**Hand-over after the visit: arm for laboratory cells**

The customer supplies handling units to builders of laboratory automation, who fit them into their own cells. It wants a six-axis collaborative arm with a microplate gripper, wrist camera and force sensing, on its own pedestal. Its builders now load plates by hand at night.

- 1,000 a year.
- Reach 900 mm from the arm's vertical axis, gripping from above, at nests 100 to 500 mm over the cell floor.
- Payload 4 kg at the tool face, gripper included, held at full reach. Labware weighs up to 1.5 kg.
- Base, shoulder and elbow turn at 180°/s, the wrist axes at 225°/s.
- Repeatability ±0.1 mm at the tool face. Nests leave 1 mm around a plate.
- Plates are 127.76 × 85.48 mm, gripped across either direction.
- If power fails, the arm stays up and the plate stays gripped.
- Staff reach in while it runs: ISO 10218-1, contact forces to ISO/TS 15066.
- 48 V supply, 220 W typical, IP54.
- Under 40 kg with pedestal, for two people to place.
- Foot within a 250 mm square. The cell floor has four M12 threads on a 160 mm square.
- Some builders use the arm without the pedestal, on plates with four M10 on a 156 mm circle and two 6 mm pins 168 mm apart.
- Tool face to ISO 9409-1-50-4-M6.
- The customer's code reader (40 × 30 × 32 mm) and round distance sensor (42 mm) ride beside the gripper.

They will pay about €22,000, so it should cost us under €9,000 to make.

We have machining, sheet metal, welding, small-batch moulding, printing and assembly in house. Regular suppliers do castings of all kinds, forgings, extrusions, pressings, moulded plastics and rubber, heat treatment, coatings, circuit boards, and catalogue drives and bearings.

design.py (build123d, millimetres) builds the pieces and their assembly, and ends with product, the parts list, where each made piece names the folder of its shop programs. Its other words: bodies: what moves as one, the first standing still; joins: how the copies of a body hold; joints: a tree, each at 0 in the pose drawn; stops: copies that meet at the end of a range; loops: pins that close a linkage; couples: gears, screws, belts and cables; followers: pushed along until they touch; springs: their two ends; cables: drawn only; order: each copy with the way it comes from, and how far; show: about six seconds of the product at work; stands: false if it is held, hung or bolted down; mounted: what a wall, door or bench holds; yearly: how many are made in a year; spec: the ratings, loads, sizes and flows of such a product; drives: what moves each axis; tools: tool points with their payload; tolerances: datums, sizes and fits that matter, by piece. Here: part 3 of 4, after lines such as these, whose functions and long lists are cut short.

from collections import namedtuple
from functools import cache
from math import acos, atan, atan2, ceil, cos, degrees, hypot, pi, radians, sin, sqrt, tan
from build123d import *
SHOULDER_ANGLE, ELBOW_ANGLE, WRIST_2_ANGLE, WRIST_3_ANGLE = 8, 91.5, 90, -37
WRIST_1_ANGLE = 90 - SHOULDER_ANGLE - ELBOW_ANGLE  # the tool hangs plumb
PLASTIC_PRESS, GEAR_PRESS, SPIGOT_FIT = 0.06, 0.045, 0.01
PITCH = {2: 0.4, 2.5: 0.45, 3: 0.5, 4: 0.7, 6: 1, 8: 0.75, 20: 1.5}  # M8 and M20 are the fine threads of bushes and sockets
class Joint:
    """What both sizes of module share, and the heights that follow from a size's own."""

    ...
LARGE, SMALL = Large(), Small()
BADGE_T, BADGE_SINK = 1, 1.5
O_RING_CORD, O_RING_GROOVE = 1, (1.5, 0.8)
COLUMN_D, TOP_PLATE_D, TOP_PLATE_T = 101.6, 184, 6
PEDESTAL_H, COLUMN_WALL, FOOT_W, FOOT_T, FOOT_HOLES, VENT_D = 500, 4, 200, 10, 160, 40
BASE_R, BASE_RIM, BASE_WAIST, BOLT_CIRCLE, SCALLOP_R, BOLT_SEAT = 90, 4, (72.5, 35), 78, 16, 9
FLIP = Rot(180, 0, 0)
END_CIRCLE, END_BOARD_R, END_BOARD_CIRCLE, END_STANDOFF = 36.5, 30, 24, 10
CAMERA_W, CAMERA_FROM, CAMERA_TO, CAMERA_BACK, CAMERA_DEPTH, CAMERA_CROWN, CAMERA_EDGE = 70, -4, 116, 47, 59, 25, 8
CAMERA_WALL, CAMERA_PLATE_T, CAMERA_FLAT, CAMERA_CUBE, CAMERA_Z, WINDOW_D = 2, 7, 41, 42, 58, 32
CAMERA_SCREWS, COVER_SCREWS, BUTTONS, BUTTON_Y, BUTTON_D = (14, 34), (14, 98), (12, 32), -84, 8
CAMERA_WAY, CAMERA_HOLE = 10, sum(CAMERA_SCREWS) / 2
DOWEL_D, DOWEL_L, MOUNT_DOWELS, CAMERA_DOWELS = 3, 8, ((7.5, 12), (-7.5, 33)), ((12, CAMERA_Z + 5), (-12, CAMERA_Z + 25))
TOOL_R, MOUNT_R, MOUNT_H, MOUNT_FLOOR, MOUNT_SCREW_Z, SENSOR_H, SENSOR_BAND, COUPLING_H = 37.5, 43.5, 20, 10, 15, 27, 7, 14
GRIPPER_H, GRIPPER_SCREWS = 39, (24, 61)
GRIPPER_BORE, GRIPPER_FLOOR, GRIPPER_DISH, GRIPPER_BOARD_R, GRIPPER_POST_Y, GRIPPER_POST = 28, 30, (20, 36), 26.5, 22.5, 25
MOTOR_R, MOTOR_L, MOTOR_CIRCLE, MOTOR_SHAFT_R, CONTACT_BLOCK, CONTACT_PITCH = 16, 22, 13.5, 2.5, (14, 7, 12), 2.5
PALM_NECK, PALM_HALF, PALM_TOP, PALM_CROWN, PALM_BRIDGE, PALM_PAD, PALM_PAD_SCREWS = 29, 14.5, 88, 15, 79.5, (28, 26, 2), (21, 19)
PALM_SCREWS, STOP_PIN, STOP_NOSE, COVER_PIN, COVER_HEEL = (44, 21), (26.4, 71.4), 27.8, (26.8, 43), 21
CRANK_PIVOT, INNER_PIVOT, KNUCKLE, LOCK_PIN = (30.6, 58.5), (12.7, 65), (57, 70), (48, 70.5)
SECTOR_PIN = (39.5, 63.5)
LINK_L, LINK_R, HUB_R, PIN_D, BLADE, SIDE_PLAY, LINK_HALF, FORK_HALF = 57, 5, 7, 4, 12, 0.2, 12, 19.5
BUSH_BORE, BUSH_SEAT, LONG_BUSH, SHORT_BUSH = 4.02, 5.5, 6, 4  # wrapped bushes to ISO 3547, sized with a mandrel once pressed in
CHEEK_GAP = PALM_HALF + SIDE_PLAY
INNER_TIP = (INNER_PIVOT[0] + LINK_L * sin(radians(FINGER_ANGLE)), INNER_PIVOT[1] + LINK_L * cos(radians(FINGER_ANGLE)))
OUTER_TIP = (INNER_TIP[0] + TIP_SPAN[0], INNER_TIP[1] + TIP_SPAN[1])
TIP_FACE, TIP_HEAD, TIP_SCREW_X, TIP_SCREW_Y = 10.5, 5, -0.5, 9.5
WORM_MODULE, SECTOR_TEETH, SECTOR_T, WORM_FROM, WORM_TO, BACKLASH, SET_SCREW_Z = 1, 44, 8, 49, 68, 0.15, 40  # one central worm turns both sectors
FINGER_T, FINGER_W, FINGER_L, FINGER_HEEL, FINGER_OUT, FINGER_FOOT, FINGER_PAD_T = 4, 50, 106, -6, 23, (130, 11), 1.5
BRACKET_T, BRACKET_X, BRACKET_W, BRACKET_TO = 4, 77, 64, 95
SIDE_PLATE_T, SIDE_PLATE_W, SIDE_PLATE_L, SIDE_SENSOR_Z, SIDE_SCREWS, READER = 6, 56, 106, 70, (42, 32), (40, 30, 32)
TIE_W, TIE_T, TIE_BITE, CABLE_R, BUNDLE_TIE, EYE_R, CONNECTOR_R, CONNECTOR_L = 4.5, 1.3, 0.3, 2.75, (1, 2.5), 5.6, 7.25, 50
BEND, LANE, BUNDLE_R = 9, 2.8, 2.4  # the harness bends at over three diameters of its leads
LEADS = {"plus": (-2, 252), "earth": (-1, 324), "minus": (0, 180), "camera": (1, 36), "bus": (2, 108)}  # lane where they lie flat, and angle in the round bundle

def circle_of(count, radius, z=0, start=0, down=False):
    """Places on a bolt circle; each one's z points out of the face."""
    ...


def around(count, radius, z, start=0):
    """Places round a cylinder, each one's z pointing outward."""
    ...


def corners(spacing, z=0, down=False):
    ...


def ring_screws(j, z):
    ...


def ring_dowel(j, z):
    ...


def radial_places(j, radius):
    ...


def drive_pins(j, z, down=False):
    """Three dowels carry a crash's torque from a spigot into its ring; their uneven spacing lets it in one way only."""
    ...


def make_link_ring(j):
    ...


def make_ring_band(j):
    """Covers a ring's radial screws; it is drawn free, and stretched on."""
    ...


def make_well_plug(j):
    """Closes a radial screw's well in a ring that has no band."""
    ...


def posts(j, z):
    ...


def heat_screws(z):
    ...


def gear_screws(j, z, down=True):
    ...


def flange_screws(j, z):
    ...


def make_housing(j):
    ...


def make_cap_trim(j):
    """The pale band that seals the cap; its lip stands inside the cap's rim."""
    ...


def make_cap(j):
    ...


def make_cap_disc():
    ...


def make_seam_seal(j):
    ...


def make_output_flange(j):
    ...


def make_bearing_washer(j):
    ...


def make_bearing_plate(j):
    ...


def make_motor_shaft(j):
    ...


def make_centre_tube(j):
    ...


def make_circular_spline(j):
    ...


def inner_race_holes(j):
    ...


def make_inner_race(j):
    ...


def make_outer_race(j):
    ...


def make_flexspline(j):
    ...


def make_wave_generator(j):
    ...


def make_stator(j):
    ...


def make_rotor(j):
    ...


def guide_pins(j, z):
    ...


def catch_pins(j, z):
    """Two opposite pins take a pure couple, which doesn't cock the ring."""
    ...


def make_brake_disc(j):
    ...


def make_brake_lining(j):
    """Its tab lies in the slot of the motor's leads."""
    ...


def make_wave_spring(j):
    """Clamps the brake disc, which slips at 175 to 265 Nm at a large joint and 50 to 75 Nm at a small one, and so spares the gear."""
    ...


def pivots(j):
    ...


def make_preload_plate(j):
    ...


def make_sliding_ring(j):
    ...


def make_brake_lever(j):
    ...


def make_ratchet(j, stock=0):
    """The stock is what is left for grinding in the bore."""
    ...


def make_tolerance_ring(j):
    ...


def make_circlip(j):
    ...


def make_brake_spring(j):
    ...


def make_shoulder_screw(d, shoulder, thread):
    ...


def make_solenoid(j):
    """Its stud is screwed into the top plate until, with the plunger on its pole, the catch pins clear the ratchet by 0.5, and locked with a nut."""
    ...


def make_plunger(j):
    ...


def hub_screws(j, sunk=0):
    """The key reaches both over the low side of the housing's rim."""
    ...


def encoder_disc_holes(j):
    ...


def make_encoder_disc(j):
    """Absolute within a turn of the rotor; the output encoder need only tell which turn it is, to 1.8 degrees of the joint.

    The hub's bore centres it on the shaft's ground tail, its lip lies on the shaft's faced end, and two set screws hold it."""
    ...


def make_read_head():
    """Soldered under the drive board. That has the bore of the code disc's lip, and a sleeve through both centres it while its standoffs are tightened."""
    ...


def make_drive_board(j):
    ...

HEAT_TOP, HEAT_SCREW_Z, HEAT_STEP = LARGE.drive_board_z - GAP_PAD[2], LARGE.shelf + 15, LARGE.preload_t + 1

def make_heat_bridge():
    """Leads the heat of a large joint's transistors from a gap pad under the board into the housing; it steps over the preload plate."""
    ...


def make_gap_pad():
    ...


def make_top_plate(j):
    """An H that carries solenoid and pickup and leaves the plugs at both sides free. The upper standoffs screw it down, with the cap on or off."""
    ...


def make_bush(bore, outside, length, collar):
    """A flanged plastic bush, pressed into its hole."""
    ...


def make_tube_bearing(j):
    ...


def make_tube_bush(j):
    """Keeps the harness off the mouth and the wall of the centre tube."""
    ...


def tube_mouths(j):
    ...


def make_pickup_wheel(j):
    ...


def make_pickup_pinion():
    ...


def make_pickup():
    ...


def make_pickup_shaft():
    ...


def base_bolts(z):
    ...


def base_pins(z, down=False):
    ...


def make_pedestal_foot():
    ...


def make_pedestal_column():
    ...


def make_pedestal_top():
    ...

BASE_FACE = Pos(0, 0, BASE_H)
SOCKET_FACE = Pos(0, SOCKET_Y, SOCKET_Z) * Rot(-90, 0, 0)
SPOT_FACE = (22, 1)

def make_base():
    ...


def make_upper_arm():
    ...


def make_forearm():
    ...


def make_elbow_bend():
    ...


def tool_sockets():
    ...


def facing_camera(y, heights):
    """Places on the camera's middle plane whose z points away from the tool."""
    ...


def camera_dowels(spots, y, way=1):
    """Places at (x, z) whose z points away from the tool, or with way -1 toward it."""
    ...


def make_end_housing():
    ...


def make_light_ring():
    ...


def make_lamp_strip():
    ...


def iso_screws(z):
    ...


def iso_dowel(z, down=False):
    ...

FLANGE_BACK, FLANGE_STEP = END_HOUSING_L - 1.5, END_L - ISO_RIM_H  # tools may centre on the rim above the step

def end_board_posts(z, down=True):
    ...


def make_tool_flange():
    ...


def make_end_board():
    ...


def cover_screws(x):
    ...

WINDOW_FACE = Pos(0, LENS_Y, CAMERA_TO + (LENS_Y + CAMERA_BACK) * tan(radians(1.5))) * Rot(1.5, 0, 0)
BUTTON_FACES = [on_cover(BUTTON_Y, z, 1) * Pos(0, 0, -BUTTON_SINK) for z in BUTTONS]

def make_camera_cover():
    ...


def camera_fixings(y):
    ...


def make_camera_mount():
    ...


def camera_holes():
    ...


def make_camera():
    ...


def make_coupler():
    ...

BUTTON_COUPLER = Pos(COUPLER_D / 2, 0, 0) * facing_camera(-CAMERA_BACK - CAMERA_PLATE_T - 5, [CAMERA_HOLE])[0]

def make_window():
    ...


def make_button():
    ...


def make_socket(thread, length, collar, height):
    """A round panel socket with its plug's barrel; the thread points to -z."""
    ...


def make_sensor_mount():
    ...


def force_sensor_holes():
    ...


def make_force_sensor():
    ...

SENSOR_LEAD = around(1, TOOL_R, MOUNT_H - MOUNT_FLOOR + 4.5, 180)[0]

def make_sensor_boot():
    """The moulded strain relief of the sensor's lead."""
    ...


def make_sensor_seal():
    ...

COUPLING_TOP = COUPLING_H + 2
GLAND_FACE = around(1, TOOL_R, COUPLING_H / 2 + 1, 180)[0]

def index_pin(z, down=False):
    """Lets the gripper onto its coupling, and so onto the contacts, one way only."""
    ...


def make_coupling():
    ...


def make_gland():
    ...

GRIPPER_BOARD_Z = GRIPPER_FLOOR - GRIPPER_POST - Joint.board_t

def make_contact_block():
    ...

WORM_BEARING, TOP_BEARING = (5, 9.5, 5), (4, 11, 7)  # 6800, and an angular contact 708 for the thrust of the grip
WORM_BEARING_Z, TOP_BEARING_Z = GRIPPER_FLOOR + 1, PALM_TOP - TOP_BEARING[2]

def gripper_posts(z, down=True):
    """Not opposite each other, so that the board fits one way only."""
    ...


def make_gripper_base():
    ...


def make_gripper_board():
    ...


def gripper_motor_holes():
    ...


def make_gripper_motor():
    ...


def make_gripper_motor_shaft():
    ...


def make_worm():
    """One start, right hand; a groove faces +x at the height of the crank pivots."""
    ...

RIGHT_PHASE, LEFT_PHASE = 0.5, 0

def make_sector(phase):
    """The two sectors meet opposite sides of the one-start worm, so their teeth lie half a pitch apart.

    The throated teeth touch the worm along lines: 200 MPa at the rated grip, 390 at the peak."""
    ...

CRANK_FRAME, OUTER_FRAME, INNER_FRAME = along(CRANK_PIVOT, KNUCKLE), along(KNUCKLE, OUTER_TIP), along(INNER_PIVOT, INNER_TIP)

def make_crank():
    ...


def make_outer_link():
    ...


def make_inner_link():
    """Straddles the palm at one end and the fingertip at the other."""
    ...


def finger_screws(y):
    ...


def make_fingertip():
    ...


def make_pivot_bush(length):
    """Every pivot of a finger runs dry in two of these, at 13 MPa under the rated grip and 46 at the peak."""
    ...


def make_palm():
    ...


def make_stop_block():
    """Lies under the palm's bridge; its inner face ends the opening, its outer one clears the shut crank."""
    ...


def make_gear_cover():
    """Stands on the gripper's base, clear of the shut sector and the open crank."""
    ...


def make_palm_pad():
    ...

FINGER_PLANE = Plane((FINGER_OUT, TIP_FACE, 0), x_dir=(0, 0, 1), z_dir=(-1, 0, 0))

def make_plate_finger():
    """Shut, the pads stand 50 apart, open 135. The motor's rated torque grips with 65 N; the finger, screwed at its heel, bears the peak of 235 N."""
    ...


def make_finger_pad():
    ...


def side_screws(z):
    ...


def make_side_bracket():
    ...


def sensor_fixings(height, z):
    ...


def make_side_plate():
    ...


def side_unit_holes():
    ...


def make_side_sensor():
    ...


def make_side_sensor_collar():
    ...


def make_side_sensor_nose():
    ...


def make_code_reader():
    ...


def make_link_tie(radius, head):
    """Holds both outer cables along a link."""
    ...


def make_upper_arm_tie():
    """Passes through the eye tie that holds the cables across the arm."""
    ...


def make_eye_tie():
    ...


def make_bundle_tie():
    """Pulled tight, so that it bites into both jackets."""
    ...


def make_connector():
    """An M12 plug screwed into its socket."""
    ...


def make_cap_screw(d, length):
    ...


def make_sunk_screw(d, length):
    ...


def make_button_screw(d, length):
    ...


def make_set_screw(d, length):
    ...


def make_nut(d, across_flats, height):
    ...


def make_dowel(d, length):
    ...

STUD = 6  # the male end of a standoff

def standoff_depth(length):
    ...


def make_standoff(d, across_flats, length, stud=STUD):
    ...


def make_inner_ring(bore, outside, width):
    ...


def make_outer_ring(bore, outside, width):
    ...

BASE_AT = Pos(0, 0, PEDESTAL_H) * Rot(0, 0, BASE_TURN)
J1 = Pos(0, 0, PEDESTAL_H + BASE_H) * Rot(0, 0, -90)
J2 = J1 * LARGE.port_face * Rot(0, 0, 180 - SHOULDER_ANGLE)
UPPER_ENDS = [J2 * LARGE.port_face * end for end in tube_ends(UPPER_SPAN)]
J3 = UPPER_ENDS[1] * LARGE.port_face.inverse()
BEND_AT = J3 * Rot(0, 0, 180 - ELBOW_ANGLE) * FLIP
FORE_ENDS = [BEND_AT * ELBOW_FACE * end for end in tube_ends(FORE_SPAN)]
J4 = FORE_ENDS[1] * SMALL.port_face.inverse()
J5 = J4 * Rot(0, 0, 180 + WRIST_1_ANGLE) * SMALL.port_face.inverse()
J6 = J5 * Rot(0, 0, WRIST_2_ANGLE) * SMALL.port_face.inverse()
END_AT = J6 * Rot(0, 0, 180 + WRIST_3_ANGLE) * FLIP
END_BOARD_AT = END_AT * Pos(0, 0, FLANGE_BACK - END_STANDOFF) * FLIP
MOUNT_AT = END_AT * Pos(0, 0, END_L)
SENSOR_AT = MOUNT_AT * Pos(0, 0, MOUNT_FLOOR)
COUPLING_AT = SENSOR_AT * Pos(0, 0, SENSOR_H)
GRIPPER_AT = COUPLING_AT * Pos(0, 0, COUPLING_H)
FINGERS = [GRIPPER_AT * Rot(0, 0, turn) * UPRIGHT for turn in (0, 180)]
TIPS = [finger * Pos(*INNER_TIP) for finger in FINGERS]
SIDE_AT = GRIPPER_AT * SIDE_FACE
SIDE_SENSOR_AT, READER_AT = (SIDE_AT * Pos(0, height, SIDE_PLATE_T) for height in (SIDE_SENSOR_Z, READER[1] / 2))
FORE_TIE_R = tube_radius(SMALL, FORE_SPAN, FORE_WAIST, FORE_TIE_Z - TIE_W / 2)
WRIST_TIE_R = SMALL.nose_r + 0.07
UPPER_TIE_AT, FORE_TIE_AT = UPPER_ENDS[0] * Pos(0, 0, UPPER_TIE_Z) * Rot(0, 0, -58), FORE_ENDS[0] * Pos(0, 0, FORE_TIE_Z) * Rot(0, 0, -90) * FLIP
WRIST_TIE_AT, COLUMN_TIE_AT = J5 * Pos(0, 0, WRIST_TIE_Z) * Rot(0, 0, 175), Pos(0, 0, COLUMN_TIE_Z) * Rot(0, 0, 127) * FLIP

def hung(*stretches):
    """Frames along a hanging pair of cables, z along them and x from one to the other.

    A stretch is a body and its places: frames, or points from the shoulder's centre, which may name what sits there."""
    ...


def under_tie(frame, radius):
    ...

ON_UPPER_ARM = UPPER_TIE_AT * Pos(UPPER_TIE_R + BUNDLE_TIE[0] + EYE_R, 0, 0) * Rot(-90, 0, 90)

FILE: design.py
OUTER_RUN = hung(
    ("tool", (497, -52, 192, "tie"), (483, 14, 170)),
    ("second wrist link", (474, 75, 218, "tie"), (486, 112, 294), (519, 94, 339), (577, 43, 352), (624, -52, 358), (625, -140, 362), (590, -173, 367, "tie")),
    ("first wrist link", *under_tie(WRIST_TIE_AT, WRIST_TIE_R), (486, -186, 336, "tie"), (460, -230, 301), (424, -264, 275)),
    ("forearm", (396, -240, 281, "tie"), (364, -164, 329, "connectors"), (334, -98, 390), (305, -29, 428, "tie"), *under_tie(FORE_TIE_AT, FORE_TIE_R),
     (236, 7, 431), (222, 26, 407), (208, 28, 368), (180, -3, 265, "tie"), (155, -20, 208), (164, -44, 183), (202, -55, 222, "tie"), (232, -60, 271), (258, -62, 342),  # a spare coil
     (268, -56, 405), (260, -18, 440), (244, 25, 412), (216, 30, 335), (192, 4, 272), (155, -56, 204, "tie")),
    ("upper arm", (128, -114, 189), (98, -137, 190), ON_UPPER_ARM, (30, -89, 198), (-14, -100, 186), (-42, -118, 163), (-73, -130, 106), (-87, -136, 57, "tie")),
    ("stand", (-91, -140, 3), (-84, -118, -60), (-92, -48, -126), (-101, 30, -160), (-88, 48, -215), (-60, 44, -310), *under_tie(COLUMN_TIE_AT, COLUMN_D / 2), (-36, 50, -600)))
BUNDLE_TIES = [spot for spot in OUTER_RUN if "tie" in spot.mark]
CONNECTORS = [spot.at * Pos(side * (CONNECTOR_R + 0.25), 0, 0) for spot in OUTER_RUN if "connectors" in spot.mark for side in (1, -1)]

# A module: its joint, size and number within that size, the frames of its housing and of its output, and the links that these two belong to.
Module = namedtuple("Module", "name size number at out housed driven")
MODULES = [Module("base", LARGE, 0, J1, BASE_AT * BASE_FACE, "shoulder link", "stand"),
           Module("shoulder", LARGE, 1, J2, J1 * LARGE.port_face, "upper arm", "shoulder link"),
           Module("elbow", LARGE, 2, J3, BEND_AT * FLIP, "upper arm", "forearm"),
           Module("wrist 1", SMALL, 0, J4, J5 * SMALL.port_face, "forearm", "first wrist link"),
           Module("wrist 2", SMALL, 1, J5, J6 * SMALL.port_face, "first wrist link", "second wrist link"),
           Module("wrist 3", SMALL, 2, J6, END_AT * FLIP, "second wrist link", "tool")]
TUBE_RINGS = {LARGE: UPPER_ENDS, SMALL: FORE_ENDS}
BANDED = {LARGE: (1, 2, 3, 4), SMALL: (0, 1, 3, 4)}  # the rings on the base and on the end module stay bright
HERE = Pos(0, 0, 0)


def placed(frames, piece, places=(HERE,)):
    return [frame * place * piece for frame in frames for place in places]


def in_housings(j, piece, places=(HERE,)):
    return placed([m.at for m in MODULES if m.size is j], piece, places)


def on_outputs(j, piece, places=(HERE,)):
    return placed([m.out for m in MODULES if m.size is j], piece, places)


def on_rings(j, piece, places):
    return on_outputs(j, piece, places) + placed(TUBE_RINGS[j], piece, places)


def ring_bands(j):
    every_ring = on_rings(j, make_ring_band(j), [HERE])
    return [every_ring[number] for number in BANDED[j]]


def well_plugs(j):
    return placed([m.out for m in MODULES if m.size is j and m.number not in BANDED[j]], make_well_plug(j), radial_places(j, j.nose_r - j.sunk))


def in_every_module(piece, places_of):
    return [m.at * place * piece for m in MODULES for place in places_of(m.size)]


def up(*heights):
    return [Pos(0, 0, z) for z in heights]


def coupler_place(j):
    return Pos(BEND + 3, LEADS["camera"][0] * LANE, j.deck + BEND - 1) * Rot(0, 90, 0)


def shaft_bearing(j):
    return j.bearing_bore, j.bearing_r, j.bearing_w


def standoff_tier(j, tier):
    feet = (j.shelf + j.preload_t, j.drive_board_z + j.board_t, j.deck)
    return in_housings(j, make_standoff(j.post_screw, j.post_af, j.standoffs[tier], j.studs[tier]), posts(j, feet[tier]))

def pinion_turn(m):
    """The pinion stands in mesh with the wheel, which has turned with the output."""
    x = Plane(m.at.inverse() * m.out).x_dir
    return (180 - degrees(atan2(x.Y, x.X)) * m.size.wheel_teeth) / Joint.pinion_teeth


def make_o_ring(j):
    with BuildPart() as ring:
        Torus(j.o_ring_r, O_RING_CORD / 2)
    return ring.part


LINK_PIN_L, CRANK_PIN_L, STUB_PIN_L = 2 * LINK_HALF, 28, 12

if __name__ == "__main__":
    assembly = Compound(children=[
        HERE * make_pedestal_foot(),  # Pedestal foot-1
        Pos(0, 0, FOOT_T) * make_pedestal_column(),  # Pedestal column-1
        BASE_AT * make_pedestal_top(),  # Pedestal top-1
        BASE_AT * make_base(),  # Base-1
        *placed([BASE_AT], make_dowel(6, 10), base_pins(-TOP_PLATE_T)),  # Base pin
        *placed([BASE_AT], make_cap_screw(10, 25), base_bolts(BOLT_SEAT - SPOT_FACE[1])),  # Base bolt
        *placed([BASE_AT], make_nut(10, 16, 8.4), base_bolts(-TOP_PLATE_T - 8.4)),  # Base nut
        BASE_AT * SOCKET_FACE * make_socket(20, 12, 13, 18),  # Base socket-1
        UPPER_ENDS[0] * make_upper_arm(),  # Upper arm-1
        BEND_AT * make_elbow_bend(),  # Elbow bend-1
        FORE_ENDS[0] * make_forearm(),  # Forearm-1
        *in_housings(LARGE, make_housing(LARGE)),  # Large housing
        *in_housings(LARGE, make_cap_trim(LARGE)),  # Large cap trim
        *in_housings(LARGE, make_cap(LARGE)),  # Large cap
        *in_housings(LARGE, make_cap_screw(LARGE.post_screw, LARGE.cap_screw), posts(LARGE, LARGE.notch_z)),  # Large cap screw
        *in_housings(LARGE, make_seam_seal(LARGE)),  # Large seam seal
        *on_outputs(LARGE, make_link_ring(LARGE)),  # Large link ring
        *placed(TUBE_RINGS[LARGE], make_link_ring(LARGE)),  # Large tube ring
        *ring_bands(LARGE),  # Large ring band
        *on_rings(LARGE, make_cap_screw(LARGE.screw, LARGE.ring_screw), ring_screws(LARGE, LARGE.ring_seat)),  # Large ring screw
        *on_rings(LARGE, make_sunk_screw(LARGE.screw, LARGE.radial_screw), radial_places(LARGE, LARGE.radial_head)),  # Large radial screw
        *well_plugs(LARGE),  # Large well plug
        *on_rings(LARGE, make_dowel(LARGE.dowel_d, LARGE.dowel_length), ring_dowel(LARGE, -LARGE.dowel_length / 2)),  # Large ring dowel
        *on_rings(LARGE, make_dowel(LARGE.screw, LARGE.drive_pin_length), drive_pins(LARGE, -LARGE.pilot_h)),  # Large drive pin
        *on_outputs(LARGE, make_output_flange(LARGE)),  # Large output flange
        *on_outputs(LARGE, make_cap_screw(LARGE.screw, LARGE.flange_screw), flange_screws(LARGE, LARGE.flange_seat)),  # Large flange screw
        *on_outputs(LARGE, make_centre_tube(LARGE)),  # Large centre tube
        *on_outputs(LARGE, make_pickup_wheel(LARGE), up(LARGE.gear_z)),  # Large pickup wheel
        *on_outputs(LARGE, make_circular_spline(LARGE)),  # Large circular spline
        *on_outputs(LARGE, make_inner_race(LARGE)),  # Large cross roller inner race
        *in_housings(LARGE, make_outer_race(LARGE)),  # Large cross roller outer race
        *in_housings(LARGE, make_flexspline(LARGE)),  # Large flexspline
        *in_housings(LARGE, make_wave_generator(LARGE)),  # Large wave generator
        *in_housings(LARGE, make_cap_screw(LARGE.screw, LARGE.gear_screw), gear_screws(LARGE, LARGE.spline_top + 1)),  # Large gear screw
        *in_housings(LARGE, make_bearing_plate(LARGE)),  # Large bearing plate
        *in_housings(LARGE, make_bearing_washer(LARGE)),  # Large bearing wave washer
        *in_housings(LARGE, make_o_ring(LARGE), up(LARGE.plate_z + O_RING_GROOVE[1] / 2)),  # Large grease seal
        *in_housings(LARGE, make_motor_shaft(LARGE)),  # Large motor shaft
        *in_housings(LARGE, make_inner_ring(*shaft_bearing(LARGE)), up(LARGE.front_bearing, LARGE.rear_bearing)),  # Large bearing inner ring
        *in_housings(LARGE, make_outer_ring(*shaft_bearing(LARGE)), up(LARGE.front_bearing, LARGE.rear_bearing)),  # Large bearing outer ring
        *in_housings(LARGE, make_stator(LARGE)),  # Large stator
        *in_housings(LARGE, make_rotor(LARGE)),  # Large rotor
        *in_housings(LARGE, make_brake_disc(LARGE)),  # Large brake disc
        *in_housings(LARGE, make_brake_lining(LARGE), up(LARGE.recess_z, LARGE.disc_top)),  # Large brake lining
        *in_housings(LARGE, make_brake_spring(LARGE), guide_pins(LARGE, LARGE.disc_top)),  # Large brake spring
        *in_housings(LARGE, make_wave_spring(LARGE)),  # Large wave washer
        *in_housings(LARGE, make_preload_plate(LARGE)),  # Large preload plate
        *in_housings(LARGE, make_sliding_ring(LARGE)),  # Large sliding ring
        *in_housings(LARGE, make_brake_lever(LARGE)),  # Large brake lever
        *in_housings(LARGE, make_ratchet(LARGE)),  # Large ratchet
        *in_housings(LARGE, make_tolerance_ring(LARGE)),  # Large tolerance ring
        *in_housings(LARGE, make_circlip(LARGE)),  # Large circlip
        *in_housings(LARGE, make_solenoid(LARGE), [Pos(0, LARGE.solenoid_y, LARGE.solenoid_z)]),  # Large solenoid
        *in_housings(LARGE, make_plunger(LARGE), [Pos(0, LARGE.solenoid_y, LARGE.solenoid_z)]),  # Large solenoid rod
        *in_housings(LARGE, make_encoder_disc(LARGE)),  # Large encoder disc
        *in_housings(LARGE, make_drive_board(LARGE), up(LARGE.drive_board_z)),  # Large drive board
        *in_housings(LARGE, make_top_plate(LARGE)),  # Large top plate
        *in_housings(LARGE, make_tube_bearing(LARGE), up(LARGE.deck)),  # Large tube bearing
        *on_outputs(LARGE, make_tube_bush(LARGE), tube_mouths(LARGE)),  # Large cable bush
        *standoff_tier(LARGE, 0),  # Large lower standoff
        *standoff_tier(LARGE, 1),  # Large middle standoff
        *standoff_tier(LARGE, 2),  # Large upper standoff
        *in_housings(SMALL, make_housing(SMALL)),  # Small housing
        *in_housings(SMALL, make_cap_trim(SMALL)),  # Small cap trim
        *in_housings(SMALL, make_cap(SMALL)),  # Small cap
        *in_housings(SMALL, make_cap_screw(SMALL.post_screw, SMALL.cap_screw), posts(SMALL, SMALL.notch_z)),  # Small cap screw
        *in_housings(SMALL, make_seam_seal(SMALL)),  # Small seam seal
        *on_outputs(SMALL, make_link_ring(SMALL)),  # Small link ring
        *placed(TUBE_RINGS[SMALL], make_link_ring(SMALL)),  # Small tube ring
        *ring_bands(SMALL),  # Small ring band
        *on_rings(SMALL, make_cap_screw(SMALL.screw, SMALL.ring_screw), ring_screws(SMALL, SMALL.ring_seat)),  # Small ring screw
        *on_rings(SMALL, make_sunk_screw(SMALL.screw, SMALL.radial_screw), radial_places(SMALL, SMALL.radial_head)),  # Small radial screw
        *well_plugs(SMALL),  # Small well plug
        *on_rings(SMALL, make_dowel(SMALL.dowel_d, SMALL.dowel_length), ring_dowel(SMALL, -SMALL.dowel_length / 2)),  # Small ring dowel
        *on_rings(SMALL, make_dowel(SMALL.screw, SMALL.drive_pin_length), drive_pins(SMALL, -SMALL.pilot_h)),  # Small drive pin
        *on_outputs(SMALL, make_output_flange(SMALL)),  # Small output flange
        *on_outputs(SMALL, make_cap_screw(SMALL.screw, SMALL.flange_screw), flange_screws(SMALL, SMALL.flange_seat)),  # Small flange screw
        *on_outputs(SMALL, make_centre_tube(SMALL)),  # Small centre tube
        *on_outputs(SMALL, make_pickup_wheel(SMALL), up(SMALL.gear_z)),  # Small pickup wheel
        *on_outputs(SMALL, make_circular_spline(SMALL)),  # Small circular spline
        *on_outputs(SMALL, make_inner_race(SMALL)),  # Small cross roller inner race
        *in_housings(SMALL, make_outer_race(SMALL)),  # Small cross roller outer race
        *in_housings(SMALL, make_flexspline(SMALL)),  # Small flexspline
        *in_housings(SMALL, make_wave_generator(SMALL)),  # Small wave generator
        *in_housings(SMALL, make_cap_screw(SMALL.screw, SMALL.gear_screw), gear_screws(SMALL, SMALL.spline_top + 1)),  # Small gear screw
        *in_housings(SMALL, make_bearing_plate(SMALL)),  # Small bearing plate
        *in_housings(SMALL, make_bearing_washer(SMALL)),  # Small bearing wave washer
        *in_housings(SMALL, make_o_ring(SMALL), up(SMALL.plate_z + O_RING_GROOVE[1] / 2)),  # Small grease seal
        *in_housings(SMALL, make_motor_shaft(SMALL)),  # Small motor shaft
        *in_housings(SMALL, make_inner_ring(*shaft_bearing(SMALL)), up(SMALL.front_bearing, SMALL.rear_bearing)),  # Small bearing inner ring
        *in_housings(SMALL, make_outer_ring(*shaft_bearing(SMALL)), up(SMALL.front_bearing, SMALL.rear_bearing)),  # Small bearing outer ring
        *in_housings(SMALL, make_stator(SMALL)),  # Small stator
        *in_housings(SMALL, make_rotor(SMALL)),  # Small rotor
        *in_housings(SMALL, make_brake_disc(SMALL)),  # Small brake disc
        *in_housings(SMALL, make_brake_lining(SMALL), up(SMALL.recess_z, SMALL.disc_top)),  # Small brake lining
        *in_housings(SMALL, make_brake_spring(SMALL), guide_pins(SMALL, SMALL.disc_top)),  # Small brake spring
        *in_housings(SMALL, make_wave_spring(SMALL)),  # Small wave washer
        *in_housings(SMALL, make_preload_plate(SMALL)),  # Small preload plate
        *in_housings(SMALL, make_sliding_ring(SMALL)),  # Small sliding ring
        *in_housings(SMALL, make_brake_lever(SMALL)),  # Small brake lever
        *in_housings(SMALL, make_ratchet(SMALL)),  # Small ratchet
        *in_housings(SMALL, make_tolerance_ring(SMALL)),  # Small tolerance ring
        *in_housings(SMALL, make_circlip(SMALL)),  # Small circlip
        *in_housings(SMALL, make_solenoid(SMALL), [Pos(0, SMALL.solenoid_y, SMALL.solenoid_z)]),  # Small solenoid
        *in_housings(SMALL, make_plunger(SMALL), [Pos(0, SMALL.solenoid_y, SMALL.solenoid_z)]),  # Small solenoid rod
        *in_housings(SMALL, make_encoder_disc(SMALL)),  # Small encoder disc
        *in_housings(SMALL, make_drive_board(SMALL), up(SMALL.drive_board_z)),  # Small drive board
        *in_housings(SMALL, make_top_plate(SMALL)),  # Small top plate
        *in_housings(SMALL, make_tube_bearing(SMALL), up(SMALL.deck)),  # Small tube bearing
        *on_outputs(SMALL, make_tube_bush(SMALL), tube_mouths(SMALL)),  # Small cable bush
        *standoff_tier(SMALL, 0),  # Small lower standoff
        *standoff_tier(SMALL, 1),  # Small middle standoff
        *standoff_tier(SMALL, 2),  # Small upper standoff
        *in_housings(LARGE, make_cap_disc(), up(LARGE.top - BADGE_SINK)),  # Cap disc
        *in_housings(LARGE, make_heat_bridge()),  # Heat bridge
        *in_housings(LARGE, make_cap_screw(3, 20), heat_screws(HEAT_SCREW_Z)),  # Heat bridge screw
        *in_housings(LARGE, make_gap_pad()),  # Gap pad
        *in_every_module(make_read_head(), lambda j: [Pos(j.read_head_x, 0, j.drive_board_z)]),  # Read head
        *in_every_module(make_set_screw(Joint.hub_screw, Joint.hub_wall), lambda j: hub_screws(j, SPIGOT_FIT)),  # Encoder set screw
        *in_every_module(make_button_screw(3, 4), lambda j: [Pos(*j.earth_point, j.deck)]),  # Earth screw
        *in_every_module(make_shoulder_screw(Joint.pin_d, Joint.guide_length, Joint.disc_t), lambda j: guide_pins(j, j.disc_top)),  # Guide pin
        *in_every_module(make_dowel(Joint.pin_d, Joint.catch_length), lambda j: catch_pins(j, j.slider_z)),  # Catch pin
        *in_every_module(make_shoulder_screw(Joint.pivot_d, Joint.pivot_length, Joint.preload_t), pivots),  # Lever pivot screw
        *in_every_module(make_nut(4, 7, 3.2), lambda j: [Pos(0, j.solenoid_y, j.deck)]),  # Solenoid nut
        *in_every_module(make_coupler(), lambda j: [coupler_place(j)]),  # Camera cable coupler
        *in_every_module(make_pickup(), lambda j: [Pos(0, j.pickup_y, j.deck)]),  # Output encoder
        *placed([m.at * Pos(0, m.size.pickup_y, m.size.deck) * Rot(0, 0, pinion_turn(m)) for m in MODULES], make_pickup_shaft()),  # Output encoder shaft
        *placed([m.at * Pos(0, m.size.pickup_y, m.size.gear_z) * Rot(0, 0, pinion_turn(m)) for m in MODULES], make_pickup_pinion()),  # Pickup pinion
        END_AT * make_end_housing(),  # End housing-1
        END_AT * make_light_ring(),  # Light ring-1
        END_AT * make_lamp_strip(),  # Lamp strip-1
        END_AT * make_tool_flange(),  # Tool flange-1
        *placed([END_AT], make_sunk_screw(3, 8), circle_of(6, END_CIRCLE, FLANGE_STEP - Joint.sunk)),  # Tool flange screw
        *placed([END_AT], make_standoff(2.5, 4.5, END_STANDOFF), end_board_posts(FLANGE_BACK)),  # End standoff
        END_BOARD_AT * make_end_board(),  # End board-1
        *placed([END_BOARD_AT], make_button_screw(2.5, 6), end_board_posts(Joint.board_t, False)),  # Board screw
        *placed([END_AT], make_socket(8, 8, 5.5, 8), tool_sockets()),  # Tool socket
        END_AT * make_camera_mount(),  # Camera mount-1
        *placed([END_AT], make_dowel(DOWEL_D, DOWEL_L), camera_dowels(MOUNT_DOWELS, DOWEL_L / 2 - CAMERA_FLAT) + camera_dowels(CAMERA_DOWELS, -CAMERA_BACK - 3)),  # Camera dowel
        *placed([END_AT], make_bush(CAMERA_WAY / 2 - 0.7, CAMERA_WAY / 2, CAMERA_BACK + CAMERA_PLATE_T - CAMERA_FLAT, 0.4), facing_camera(-CAMERA_BACK - CAMERA_PLATE_T, [CAMERA_HOLE])),  # Camera cable bush
        *placed([END_AT], make_cap_screw(4, 20), facing_camera(-CAMERA_BACK - CAMERA_PLATE_T, CAMERA_SCREWS)),  # Camera mount screw
        END_AT * make_camera(),  # Camera-1
        *placed([END_AT], make_cap_screw(3, 8), camera_fixings(-CAMERA_BACK - 3)),  # Camera screw
        END_AT * make_camera_cover(),  # Camera cover-1
        *placed([END_AT], make_button_screw(2.5, 6), cover_screws(CAMERA_W / 2 - 0.03)),  # Cover screw
        END_AT * WINDOW_FACE * make_window(),  # Camera window-1
        *placed([END_AT], make_button(), BUTTON_FACES),  # Teach button
        END_AT * BUTTON_COUPLER * make_coupler(),  # Button lead coupler-1
        MOUNT_AT * make_sensor_mount(),  # Sensor mount-1
        *placed([MOUNT_AT], make_cap_screw(6, 12), iso_screws(MOUNT_FLOOR - 6.5)),  # Sensor mount screw
        *placed([MOUNT_AT, COUPLING_AT], make_dowel(6, 12), iso_dowel(-6)),  # Tool dowel
        SENSOR_AT * make_force_sensor(),  # Force sensor-1
        SENSOR_AT * make_sensor_seal(),  # Force sensor seal-1
        SENSOR_AT * SENSOR_LEAD * make_sensor_boot(),  # Force sensor boot-1
        *placed([MOUNT_AT], make_sunk_screw(3, 12), around(6, MOUNT_R - Joint.sunk, MOUNT_SCREW_Z, 39)),  # Force sensor screw
        COUPLING_AT * make_coupling(),  # Coupling-1
        *placed([COUPLING_AT], make_cap_screw(6, 16), iso_screws(COUPLING_TOP - 9)),  # Coupling screw
        COUPLING_AT * make_contact_block(),  # Contact block-1
        *placed([GRIPPER_AT], make_dowel(DOWEL_D, DOWEL_L), index_pin(-DOWEL_L / 2)),  # Index pin
        COUPLING_AT * GLAND_FACE * make_gland(),  # Cable gland-1
        GRIPPER_AT * make_gripper_base(),  # Gripper base-1
        *placed([GRIPPER_AT], make_cap_screw(4, 50), corners(GRIPPER_SCREWS, GRIPPER_H + BRACKET_T)),  # Gripper screw
        *placed([GRIPPER_AT], make_standoff(2.5, 4.5, GRIPPER_POST), gripper_posts(GRIPPER_FLOOR)),  # Gripper standoff
        GRIPPER_AT * Pos(0, 0, GRIPPER_BOARD_Z) * make_gripper_board(),  # Gripper board-1
        *placed([GRIPPER_AT], make_button_screw(2.5, 6), gripper_posts(GRIPPER_BOARD_Z)),  # Board screw
        GRIPPER_AT * make_gripper_motor(),  # Gripper motor-1
        GRIPPER_AT * make_gripper_motor_shaft(),  # Gripper motor shaft-1
        *placed([GRIPPER_AT], make_sunk_screw(3, 10), circle_of(2, MOTOR_CIRCLE, GRIPPER_DISH[1], 90)),  # Motor screw
        GRIPPER_AT * make_worm(),  # Worm-1
        *placed([GRIPPER_AT], make_set_screw(3, 4), around(1, MOTOR_SHAFT_R + 3.5, SET_SCREW_Z, 90)),  # Worm set screw
        GRIPPER_AT * Pos(0, 0, WORM_BEARING_Z) * make_inner_ring(*WORM_BEARING),  # Worm bearing inner ring-1
        GRIPPER_AT * Pos(0, 0, WORM_BEARING_Z) * make_outer_ring(*WORM_BEARING),  # Worm bearing outer ring-1
        GRIPPER_AT * Pos(0, 0, TOP_BEARING_Z) * make_inner_ring(*TOP_BEARING),  # Palm bearing inner ring-1
        GRIPPER_AT * Pos(0, 0, TOP_BEARING_Z) * make_outer_ring(*TOP_BEARING),  # Palm bearing outer ring-1
        GRIPPER_AT * make_palm(),  # Palm-1
        *placed([GRIPPER_AT], make_cap_screw(3, 16), corners(PALM_SCREWS, GRIPPER_FLOOR, True)),  # Palm screw
        GRIPPER_AT * make_palm_pad(),  # Palm pad-1
        *placed([GRIPPER_AT], make_button_screw(2.5, 6), corners(PALM_PAD_SCREWS, PALM_TOP + PALM_PAD[2])),  # Palm pad screw
        *placed(FINGERS, make_stop_block()),  # Stop block
        *placed(FINGERS, make_gear_cover()),  # Gear cover
        *placed(FINGERS, make_dowel(DOWEL_D, CRANK_PIN_L), [Pos(*p, -CRANK_PIN_L / 2) for p in (STOP_PIN, COVER_PIN)]),  # Cover pin
        FINGERS[0] * Pos(*CRANK_PIVOT) * make_sector(RIGHT_PHASE),  # Right worm sector-1
        FINGERS[1] * Pos(*CRANK_PIVOT) * make_sector(LEFT_PHASE),  # Left worm sector-1
        *placed(FINGERS, make_crank(), [CRANK_FRAME]),  # Crank
        *placed(FINGERS, make_outer_link(), [OUTER_FRAME]),  # Outer link
        *placed(FINGERS, make_inner_link(), [INNER_FRAME]),  # Inner link
        *placed(TIPS, make_fingertip()),  # Fingertip
        *placed(FINGERS, make_pivot_bush(LONG_BUSH), [Pos(*p, z) for p in (CRANK_PIVOT, OUTER_TIP, INNER_TIP) for z in (0, -LONG_BUSH)]),  # Long pivot bush
        *placed(FINGERS, make_pivot_bush(SHORT_BUSH), [Pos(*INNER_PIVOT, z) for z in (CHEEK_GAP, -CHEEK_GAP - SHORT_BUSH)]),  # Short pivot bush
        *placed(FINGERS, make_dowel(PIN_D, CRANK_PIN_L), [Pos(*CRANK_PIVOT, -CRANK_PIN_L / 2)]),  # Crank pin
        *placed(FINGERS, make_dowel(PIN_D, BLADE), [Pos(*SECTOR_PIN, -BLADE / 2)]),  # Sector pin
        *placed(FINGERS, make_dowel(PIN_D, LINK_PIN_L), [Pos(*p, -LINK_HALF) for p in (KNUCKLE, LOCK_PIN, OUTER_TIP, INNER_TIP)]),  # Link pin
        *placed(FINGERS, make_dowel(PIN_D, STUB_PIN_L), [Pos(*INNER_PIVOT, z) for z in (FORK_HALF - STUB_PIN_L, -FORK_HALF)]),  # Stub pin
        *placed(TIPS, make_plate_finger()),  # Plate finger
        *placed(TIPS, make_button_screw(4, 8), finger_screws(TIP_FACE + FINGER_T)),  # Finger screw
        *placed(TIPS, make_finger_pad(), [FINGER_PLANE.location * Pos(0, FINGER_L - FINGER_FOOT[1] / 2, FINGER_T)]),  # Finger pad
        GRIPPER_AT * make_side_bracket(),  # Side bracket-1
        SIDE_AT * make_side_plate(),  # Side plate-1
        *placed([SIDE_AT], make_button_screw(4, 14), side_screws(SIDE_PLATE_T)),  # Side plate screw
        *placed([SIDE_AT], make_nut(4, 7, 3.2), side_screws(-BRACKET_T - 3.2)),  # Side plate nut
        SIDE_SENSOR_AT * make_side_sensor(),  # Side sensor-1
        SIDE_SENSOR_AT * make_side_sensor_collar(),  # Side sensor collar-1
        SIDE_SENSOR_AT * make_side_sensor_nose(),  # Side sensor nose-1
        READER_AT * make_code_reader(),  # Code reader-1
        *placed([SIDE_SENSOR_AT, READER_AT], make_sunk_screw(3, 12), sensor_fixings(0, Joint.sunk - SIDE_PLATE_T)),  # Side unit screw
        COLUMN_TIE_AT * make_link_tie(COLUMN_D / 2, -138),  # Pedestal cable tie-1
        UPPER_TIE_AT * make_upper_arm_tie(),  # Upper arm cable tie-1
        FORE_TIE_AT * make_link_tie(FORE_TIE_R, -170),  # Forearm cable tie-1
        WRIST_TIE_AT * make_link_tie(WRIST_TIE_R, -120),  # Wrist cable tie-1
        *placed([spot.at for spot in BUNDLE_TIES], make_bundle_tie(), [Pos(-CABLE_R, 0, 0)]),  # Bundle tie
        ON_UPPER_ARM * make_eye_tie(),  # Eye tie-1
        *placed(CONNECTORS, make_connector()),  # Tool cable connector
    ])


# ---- What the pieces are
GREY, SILVER, BLACK, WHITE = "#77797d paint", "aluminium", "#1c1c1e anodised", "#f2f2f2 paint"
BAR, CASTING, SHEET = "aluminium 6061-T6", "aluminium A356", "aluminium 5052-H32"


def point(frame, x=0, y=0, z=0):
    return [round(v, 4) for v in (frame * Pos(x, y, z)).position]


def heading(frame, x=0, y=0, z=1):
    return [round(v, 7) for v in ((frame * Pos(x, y, z)).position - frame.position).normalized()]


def made(name, material, finish, folder=None):
    return {name: {"folder": (folder or name).lower().replace(" ", "_"), "material": material, "finish": finish}}


def bought(name, what, **more):
    return {name: {"bought": what, **more}}


def thread(male, d, start, end, frame=HERE):
    return {"male": male, "d": d, "pitch": PITCH[d], "from": point(frame, z=start), "to": point(frame, z=end)}


def threads_of(groups):
    return [thread(False, holes.d, 0, -holes.depth, place) for holes in groups if holes.kind == "tapped" for place in holes.places]


def bought_standoff(name, d, length, stud=STUD):
    return bought(name, f"hexagon spacer M{d} x {length}, male-female", finish="brass", material="brass",
                  threads=[thread(True, d, 0, -stud), thread(False, d, length, length - standoff_depth(length))])

def module_pieces(j):
    n, big = j.name, j is LARGE
    gear = f"strain wave reducer, hat type with crossed roller bearing, size {25 if big else 17}, 100:1"
    motor = f"frameless servo motor 48 V, {'90 mm, 1.4 Nm rated, 2.2 Nm peak, 0.11 Nm/A' if big else '64 mm, 0.5 Nm rated, 0.8 Nm peak, 0.09 Nm/A'}"
    bearing = "ball bearing 6906-2RS, 30 x 47 x 9" if big else "BEARING 6804"
    solenoid = f"tubular push solenoid {2 * j.solenoid_r:g} x {j.solenoid_h}, flat pole, 12 V 2 W holding, pulled in by four times that voltage for 50 ms"
    steel = {"finish": "steel", "material": "steel"}
    return {
        **made(f"{n} housing", CASTING, GREY), **made(f"{n} cap", "ABS", GREY), **made(f"{n} cap trim", "rubber EPDM", "#dcdcde rubber"), **made(f"{n} seam seal", "rubber NBR", "black rubber"),
        **made(f"{n} link ring", BAR, SILVER), **made(f"{n} tube ring", BAR, "#808286 anodised", f"{n} link ring"), **made(f"{n} output flange", "aluminium 7075-T6", SILVER),
        **made(f"{n} ring band", "rubber EPDM", "#808286 rubber"),
        **made(f"{n} bearing plate", BAR, SILVER), **made(f"{n} centre tube", BAR, SILVER), **made(f"{n} motor shaft", "alloy steel 42CrMo4", "steel"),
        **made(f"{n} pickup wheel", "PA6", "black plastic"), **made(f"{n} top plate", SHEET, SILVER), **made(f"{n} ratchet", "steel C45", "blackened steel"),
        **made(f"{n} brake disc", "stainless steel 420", "stainless steel"), **made(f"{n} brake lining", "phenolic laminate", "#4a3a2c plastic"), **made(f"{n} preload plate", "steel DC01", "zinc steel"),
        **made(f"{n} sliding ring", "aluminium 7075-T6", SILVER), **made(f"{n} brake lever", "steel DC01", "zinc steel"),
        **made(f"{n} brake spring", "spring steel", "steel"), **made(f"{n} drive board", "FR4", "green plastic"),
        **bought(f"{n} cap screw", f"ISO4762 M{j.post_screw}x{j.cap_screw}"), **bought(f"{n} ring screw", f"ISO4762 M{j.screw}x{j.ring_screw}"),
        **bought(f"{n} radial screw", f"ISO10642 M{j.screw}x{j.radial_screw}", finish="#8e9094 zinc flake"), **bought(f"{n} ring dowel", f"ISO2338 {j.dowel_d}x{j.dowel_length}"),
        **bought(f"{n} flange screw", f"ISO4762 M{j.screw}x{j.flange_screw}"), **bought(f"{n} gear screw", f"ISO4762 M{j.screw}x{j.gear_screw}"),
        **bought(f"{n} drive pin", f"hardened dowel pin ISO 8734 {j.screw}x{j.drive_pin_length}", **steel),
        **bought(f"{n} well plug", f"flush push-in blanking plug for a {j.well_d:g} mm hole", finish="#c4c7cc plastic", material="PA6"),
        **bought(f"{n} tolerance ring", f"tolerance ring {2 * j.groove_r:g} x {j.ratchet_t}, slips at {4 if big else 1.2} Nm", finish="stainless steel", material="spring steel", flexible=True, grams=0.5),
        **bought(f"{n} circular spline", gear, **steel, grams=235 if big else 100), **bought(f"{n} flexspline", gear, **steel, grams=115 if big else 50),
        **bought(f"{n} cross roller inner race", gear, **steel, grams=400 if big else 165, threads=threads_of(inner_race_holes(j))),
        **bought(f"{n} cross roller outer race", gear, **steel, grams=440 if big else 180), **bought(f"{n} wave generator", gear, **steel, grams=120 if big else 45),
        **bought(f"{n} grease seal", f"ORING {2 * j.o_ring_r - O_RING_CORD:g}x{O_RING_CORD}"),
        **bought(f"{n} bearing inner ring", bearing, **steel), **bought(f"{n} bearing outer ring", bearing, **steel),
        **bought(f"{n} stator", motor, finish="copper", material="steel", grams=560 if big else 210), **bought(f"{n} rotor", motor, finish="blackened steel", material="steel", grams=175 if big else 65),
        **bought(f"{n} wave washer", f"wave spring washer {2 * j.disc_r - 12} x {2 * j.disc_r - 1}, free height 2.5, {85 if big else 35} N at {j.wave_t} mm", finish="blackened steel", material="spring steel", grams=6 if big else 4),
        **bought(f"{n} bearing wave washer", f"wave spring washer for a {2 * j.bearing_r:g} mm bearing, free height 2.5", finish="blackened steel", material="spring steel", grams=1),
        **bought(f"{n} circlip", f"circlip DIN 471 {2 * j.tail_r:g} x {j.circlip_t}", finish="blackened steel", material="spring steel", flexible=True),
        **bought(f"{n} solenoid", solenoid, finish="zinc steel", material="steel", grams=38 if big else 15, threads=[thread(True, 4, 0, j.solenoid_stud)]), **bought(f"{n} solenoid rod", solenoid, **steel),
        **bought(f"{n} cable bush", f"open cable bush for a {2 * j.tube_bore:g} mm hole", finish="black plastic", material="PA6"),
        **bought(f"{n} tube bearing", f"flanged plastic plain bush {2 * j.tube_seat:g} x {2 * j.tube_seat + 2:g}", finish="dark grey plastic", material="PA6"),
        **bought(f"{n} encoder disc", f"absolute reflective code disc {2 * j.encoder_r} mm on a set screw hub", finish="chrome", material="aluminium", threads=threads_of(encoder_disc_holes(j))),
        **bought_standoff(f"{n} lower standoff", j.post_screw, j.standoffs[0], j.studs[0]), **bought_standoff(f"{n} middle standoff", j.post_screw, j.standoffs[1], j.studs[1]),
        **bought_standoff(f"{n} upper standoff", j.post_screw, j.standoffs[2], j.studs[2])}


OUTPUT_ENCODER, FORCE_SENSOR, SIDE_SENSOR = "multi-turn absolute encoder 16 mm, 3.3 V", "six-axis force-torque sensor 300 N 30 Nm, 24 V", "distance sensor 42 mm, 24 V, analogue output"
TIED_LINKS = {"Pedestal": "Pedestal column-1", "Upper arm": "Upper arm-1", "Forearm": "Forearm-1", "Wrist": "Small housing-2"}
PIECES = {
    **made("Pedestal foot", "mild steel S235", WHITE), **made("Pedestal column", "mild steel S235", WHITE), **made("Pedestal top", "mild steel S235", WHITE),
    **made("Base", CASTING, "#b9bcc2 paint"), **made("Upper arm", CASTING, GREY), **made("Elbow bend", CASTING, GREY), **made("Forearm", CASTING, GREY),
    **bought("Base pin", "ISO2338 6x10"), **bought("Base bolt", "ISO4762 M10x25", finish="zinc steel"), **bought("Base nut", "ISO4032 M10"),
    **bought("Base socket", "hybrid panel socket M20, 48 V 25 A with earth, enable, bus and camera contacts", finish="blackened steel", material="brass", grams=45, threads=[thread(True, 20, 0, -12)]),
    **module_pieces(LARGE), **module_pieces(SMALL),
    **made("Cap disc", "acrylic", "white plastic"), **made("Heat bridge", BAR, SILVER), **made("Pickup pinion", "acetal (POM)", "white plastic"),
    **bought("Heat bridge screw", "ISO4762 M3x20"), **bought("Gap pad", "insulating thermal gap pad, 3 W/mK, self-adhesive, 1.5 mm free", finish="light grey rubber", material="silicone"),
    **bought("Read head", "absolute optical encoder read head, 18 bit, SSI, 3.3 V", finish="black plastic", material="PA6", grams=1), **bought("Earth screw", "ISO7380 M3x4", finish="zinc steel"),
    **bought("Encoder set screw", f"ISO4026 M{Joint.hub_screw}x{Joint.hub_wall}"),
    **bought("Guide pin", "hardened shoulder screw 4 x 10, M3", finish="steel", material="steel", threads=[thread(True, 3, 0, -Joint.disc_t)]),
    **bought("Lever pivot screw", "shoulder screw 3 x 1.6, M2", finish="steel", material="steel", threads=[thread(True, 2, 0, -Joint.preload_t)]),
    **bought("Catch pin", f"hardened dowel pin ISO 8734 {Joint.pin_d}x{Joint.catch_length}", finish="steel", material="steel"), **bought("Solenoid nut", "ISO4032 M4"),
    **{f"{what} coupler": {"bought": "keyed in-line plug and socket, 4 poles, screened", "finish": "black plastic", "material": "PA6", "grams": 1} for what in ("Camera cable", "Button lead")},
    **bought("Output encoder", OUTPUT_ENCODER, finish="black plastic", material="aluminium", grams=6, threads=[thread(True, 8, 0, -3.5)]),
    **bought("Output encoder shaft", OUTPUT_ENCODER, finish="steel", material="steel"),
    **made("End housing", BAR, SILVER), **made("Light ring", "acrylic", "#dfe4ff plastic"), **made("Tool flange", BAR, SILVER), **made("End board", "FR4", "green plastic"),
    **bought("Tool flange screw", "ISO10642 M3x8", finish="stainless steel"), **bought_standoff("End standoff", 2.5, END_STANDOFF), **bought("Board screw", "ISO7380 M2.5x6"),
    **bought("Tool socket", "panel socket M8, 8 poles, 24 V 1.5 A", finish="black plastic", material="brass", grams=6, threads=[thread(True, 8, 0, -8)]),
    **made("Camera mount", BAR, SILVER), **made("Camera cover", "ABS", "#e4e4e2 plastic"),
    **bought("Camera", "colour camera 5 MP with lens and ring lamp, 24 V 3 W", finish="black plastic", material="aluminium", grams=110, threads=threads_of(camera_holes())),
    **bought("Camera cable bush", f"open cable bush for a {CAMERA_WAY} mm hole", finish="black plastic", material="PA6"),
    **bought("Lamp strip", "LED strip 4 mm, 24 V 1 W, self-adhesive", finish="white plastic", material="silicone", grams=2),
    **bought("Camera dowel", f"ISO2338 {DOWEL_D}x{DOWEL_L}"), **bought("Index pin", f"ISO2338 {DOWEL_D}x{DOWEL_L}"),
    **bought("Camera mount screw", "ISO4762 M4x20"), **bought("Camera screw", "ISO4762 M3x8"), **bought("Cover screw", "ISO7380 M2.5x6", finish="stainless steel"),
    **bought("Camera window", f"stepped sight glass {WINDOW_D} mm", finish="clear", material="glass"), **bought("Teach button", "sealed push button 8 mm, 24 V", finish="dark grey plastic", material="PA6", grams=2),
    **made("Sensor mount", BAR, BLACK), **bought("Sensor mount screw", "ISO4762 M6x12"), **bought("Tool dowel", "ISO2338 6x12"),
    **bought("Force sensor", FORCE_SENSOR, finish=BLACK, material="aluminium", grams=230, threads=threads_of(force_sensor_holes())),
    **bought("Force sensor seal", FORCE_SENSOR, finish="grey rubber", material="rubber"), **bought("Force sensor boot", FORCE_SENSOR, finish="black rubber", material="rubber"),
    **bought("Force sensor screw", "ISO10642 M3x12", finish="stainless steel"),
    **made("Coupling", BAR, BLACK), **bought("Coupling screw", "ISO4762 M6x16"), **bought("Contact block", "spring contact block, 4 poles, 24 V 2 A", finish="black plastic", material="PA6", grams=1),
    **bought("Cable gland", "low cable gland M8 for 5.5 mm cable", finish="black plastic", material="PA6", threads=[thread(True, 8, 0, -5)]),
    **made("Gripper base", BAR, BLACK), **made("Gripper board", "FR4", "green plastic"), **bought("Gripper screw", "ISO4762 M4x50"), **bought_standoff("Gripper standoff", 2.5, GRIPPER_POST),
    **bought("Gripper motor", "flat brushless gear motor 32 mm, 24 V 30 W", finish="steel", material="steel", grams=105, threads=threads_of(gripper_motor_holes())),
    **bought("Gripper motor shaft", "flat brushless gear motor 32 mm, 24 V 30 W", finish="steel", material="steel"), **bought("Motor screw", "ISO10642 M3x10"),
    **made("Worm", "case-hardening steel 16MnCr5", "steel"), **bought("Worm set screw", "ISO4026 M3x4"),
    **made("Right worm sector", "phosphor bronze", "bronze"), **made("Left worm sector", "phosphor bronze", "bronze"),
    **bought("Worm bearing inner ring", "BEARING 6800"), **bought("Worm bearing outer ring", "BEARING 6800"),
    **{f"Palm bearing {ring} ring": {"bought": "sealed angular contact ball bearing 708, 8 x 22 x 7", "finish": "steel", "material": "steel"} for ring in ("inner", "outer")},
    **made("Stop block", BAR, BLACK), **made("Gear cover", BAR, BLACK), **bought("Cover pin", f"ISO2338 {DOWEL_D}x{CRANK_PIN_L}"),
    **made("Palm", BAR, BLACK), **made("Palm pad", SHEET, SILVER), **bought("Palm screw", "ISO4762 M3x16"), **bought("Palm pad screw", "ISO7380 M2.5x6", finish="stainless steel"),
    **made("Crank", BAR, BLACK), **made("Outer link", BAR, BLACK), **made("Inner link", BAR, BLACK), **made("Fingertip", BAR, BLACK),
    **{f"{kind} pivot bush": {"bought": f"wrapped plain bush ISO 3547, steel lined with PTFE, {PIN_D} x {BUSH_SEAT} x {length}", "finish": "steel", "material": "steel"}
       for kind, length in (("Long", LONG_BUSH), ("Short", SHORT_BUSH))},
    **bought("Crank pin", f"ISO2338 {PIN_D}x{CRANK_PIN_L}"), **bought("Sector pin", f"ISO2338 {PIN_D}x{BLADE}"),
    **bought("Link pin", f"ISO2338 {PIN_D}x{LINK_PIN_L}"), **bought("Stub pin", f"ISO2338 {PIN_D}x{STUB_PIN_L}"),
    **made("Plate finger", SHEET, SILVER), **made("Finger pad", "rubber NBR", "light grey rubber"), **bought("Finger screw", "ISO7380 M4x8", finish="stainless steel"),
    **made("Side bracket", SHEET, SILVER), **made("Side plate", SHEET, BLACK), **bought("Side plate screw", "ISO7380 M4x14", finish="stainless steel"),
    **bought("Side plate nut", "ISO4032 M4"),
    **bought("Side sensor", SIDE_SENSOR, finish="black plastic", material="aluminium", grams=70, threads=threads_of(side_unit_holes())),
    **bought("Side sensor collar", SIDE_SENSOR, finish="#e8791e plastic", material="ABS"), **bought("Side sensor nose", SIDE_SENSOR, finish="stainless steel", material="aluminium"),
    **bought("Code reader", "fixed barcode reader, 24 V, RS-485", finish="#2b2c30 plastic", material="aluminium", grams=50, threads=threads_of(side_unit_holes())),
    **bought("Side unit screw", "ISO10642 M3x12"),
    **bought("Tool cable connector", "in-line M12 plug and socket, 5 poles, 24 V 4 A", finish="stainless steel", material="brass", grams=25),
    **{f"{kind} tie": {"bought": "cable tie 2.5 x 100", "finish": "black plastic", "material": "PA6", "flexible": True} for kind in ("Bundle", "Eye")},
    **{f"{where} cable tie": {"bought": "cable tie 4.5 x 370", "finish": "black plastic", "material": "PA6", "flexible": True} for where in TIED_LINKS}}

# ---- What moves, what holds, and in which order it goes together
bodies = {name: [] for name in ("stand", "shoulder link", "upper arm", "forearm", "first wrist link", "second wrist link", "tool")}
joins, joints, couples, followers, springs, drives, loops, order = ([] for _ in range(8))


def copies(name, count=1, batch=0):
    return [f"{name}-{batch * count + k + 1}" for k in range(count)]


def put(names, frame, way=(0, 0, 1), travel=60):
    return {"put": [names] if isinstance(names, str) else names, "from": heading(frame, *way), "travel": travel}


def put_each(names, frame, places, travel=25):
    return [put(name, frame * place, travel=travel) for name, place in zip(names, places)]


def group(name, first, *steps):
    return {"group": name, "steps": [{"put": [first] if isinstance(first, str) else first}, *steps]}


DOWN = (0, 0, -1)
AXES = {"base": ([0, 0, 1], 270, 0), "shoulder": ([0, 1, 0], 180, SHOULDER_ANGLE), "elbow": ([0, 1, 0], 155, ELBOW_ANGLE),
        "wrist 1": ([0, 1, 0], 180, WRIST_1_ANGLE), "wrist 2": (heading(J5), 180, WRIST_2_ANGLE), "wrist 3": (heading(J6), 270, WRIST_3_ANGLE)}  # direction, travel each way, angle as drawn


def fit_ring(j, name, number, frame, body):
    """The steps that fix a ring to its link, and those that fix what is plugged into it; its band is then pulled open and slipped over the screws, or their wells are plugged."""
    dowel, pins, axial, radial = (copies(f"{j.name} {what}", count, number) for what, count in (("ring dowel", 1), ("drive pin", 3), ("ring screw", j.screws), ("radial screw", j.screws)))
    bodies[body] += [name, *dowel, *pins, *axial, *radial]
    spigot = f"{j.name} output flange-{number + 1}" if number < 3 else f"{body.capitalize()}-1"
    joins.extend([pin, spigot, "press"] for pin in pins)
    seat, lock = [put(dowel, frame, travel=10), put(name, frame, travel=20), put(axial, frame, travel=25)], put_each(radial, frame, radial_places(j, j.nose_r))
    if number not in BANDED[j]:
        plugs = copies(f"{j.name} well plug", j.screws)
        bodies[body] += plugs
        joins.extend([plug, name, "press"] for plug in plugs)
        return seat, lock + put_each(plugs, frame, radial_places(j, j.nose_r), 10)
    cover = f"{j.name} ring band-{BANDED[j].index(number) + 1}"
    bodies[body].append(cover)
    joins.append([cover, name, "press"])
    return seat, [*lock, {"put": [cover], "in_place": "opened"}]


def pin_spigot(j, number, frame):
    return put(copies(f"{j.name} drive pin", 3, number), frame, DOWN, 15)
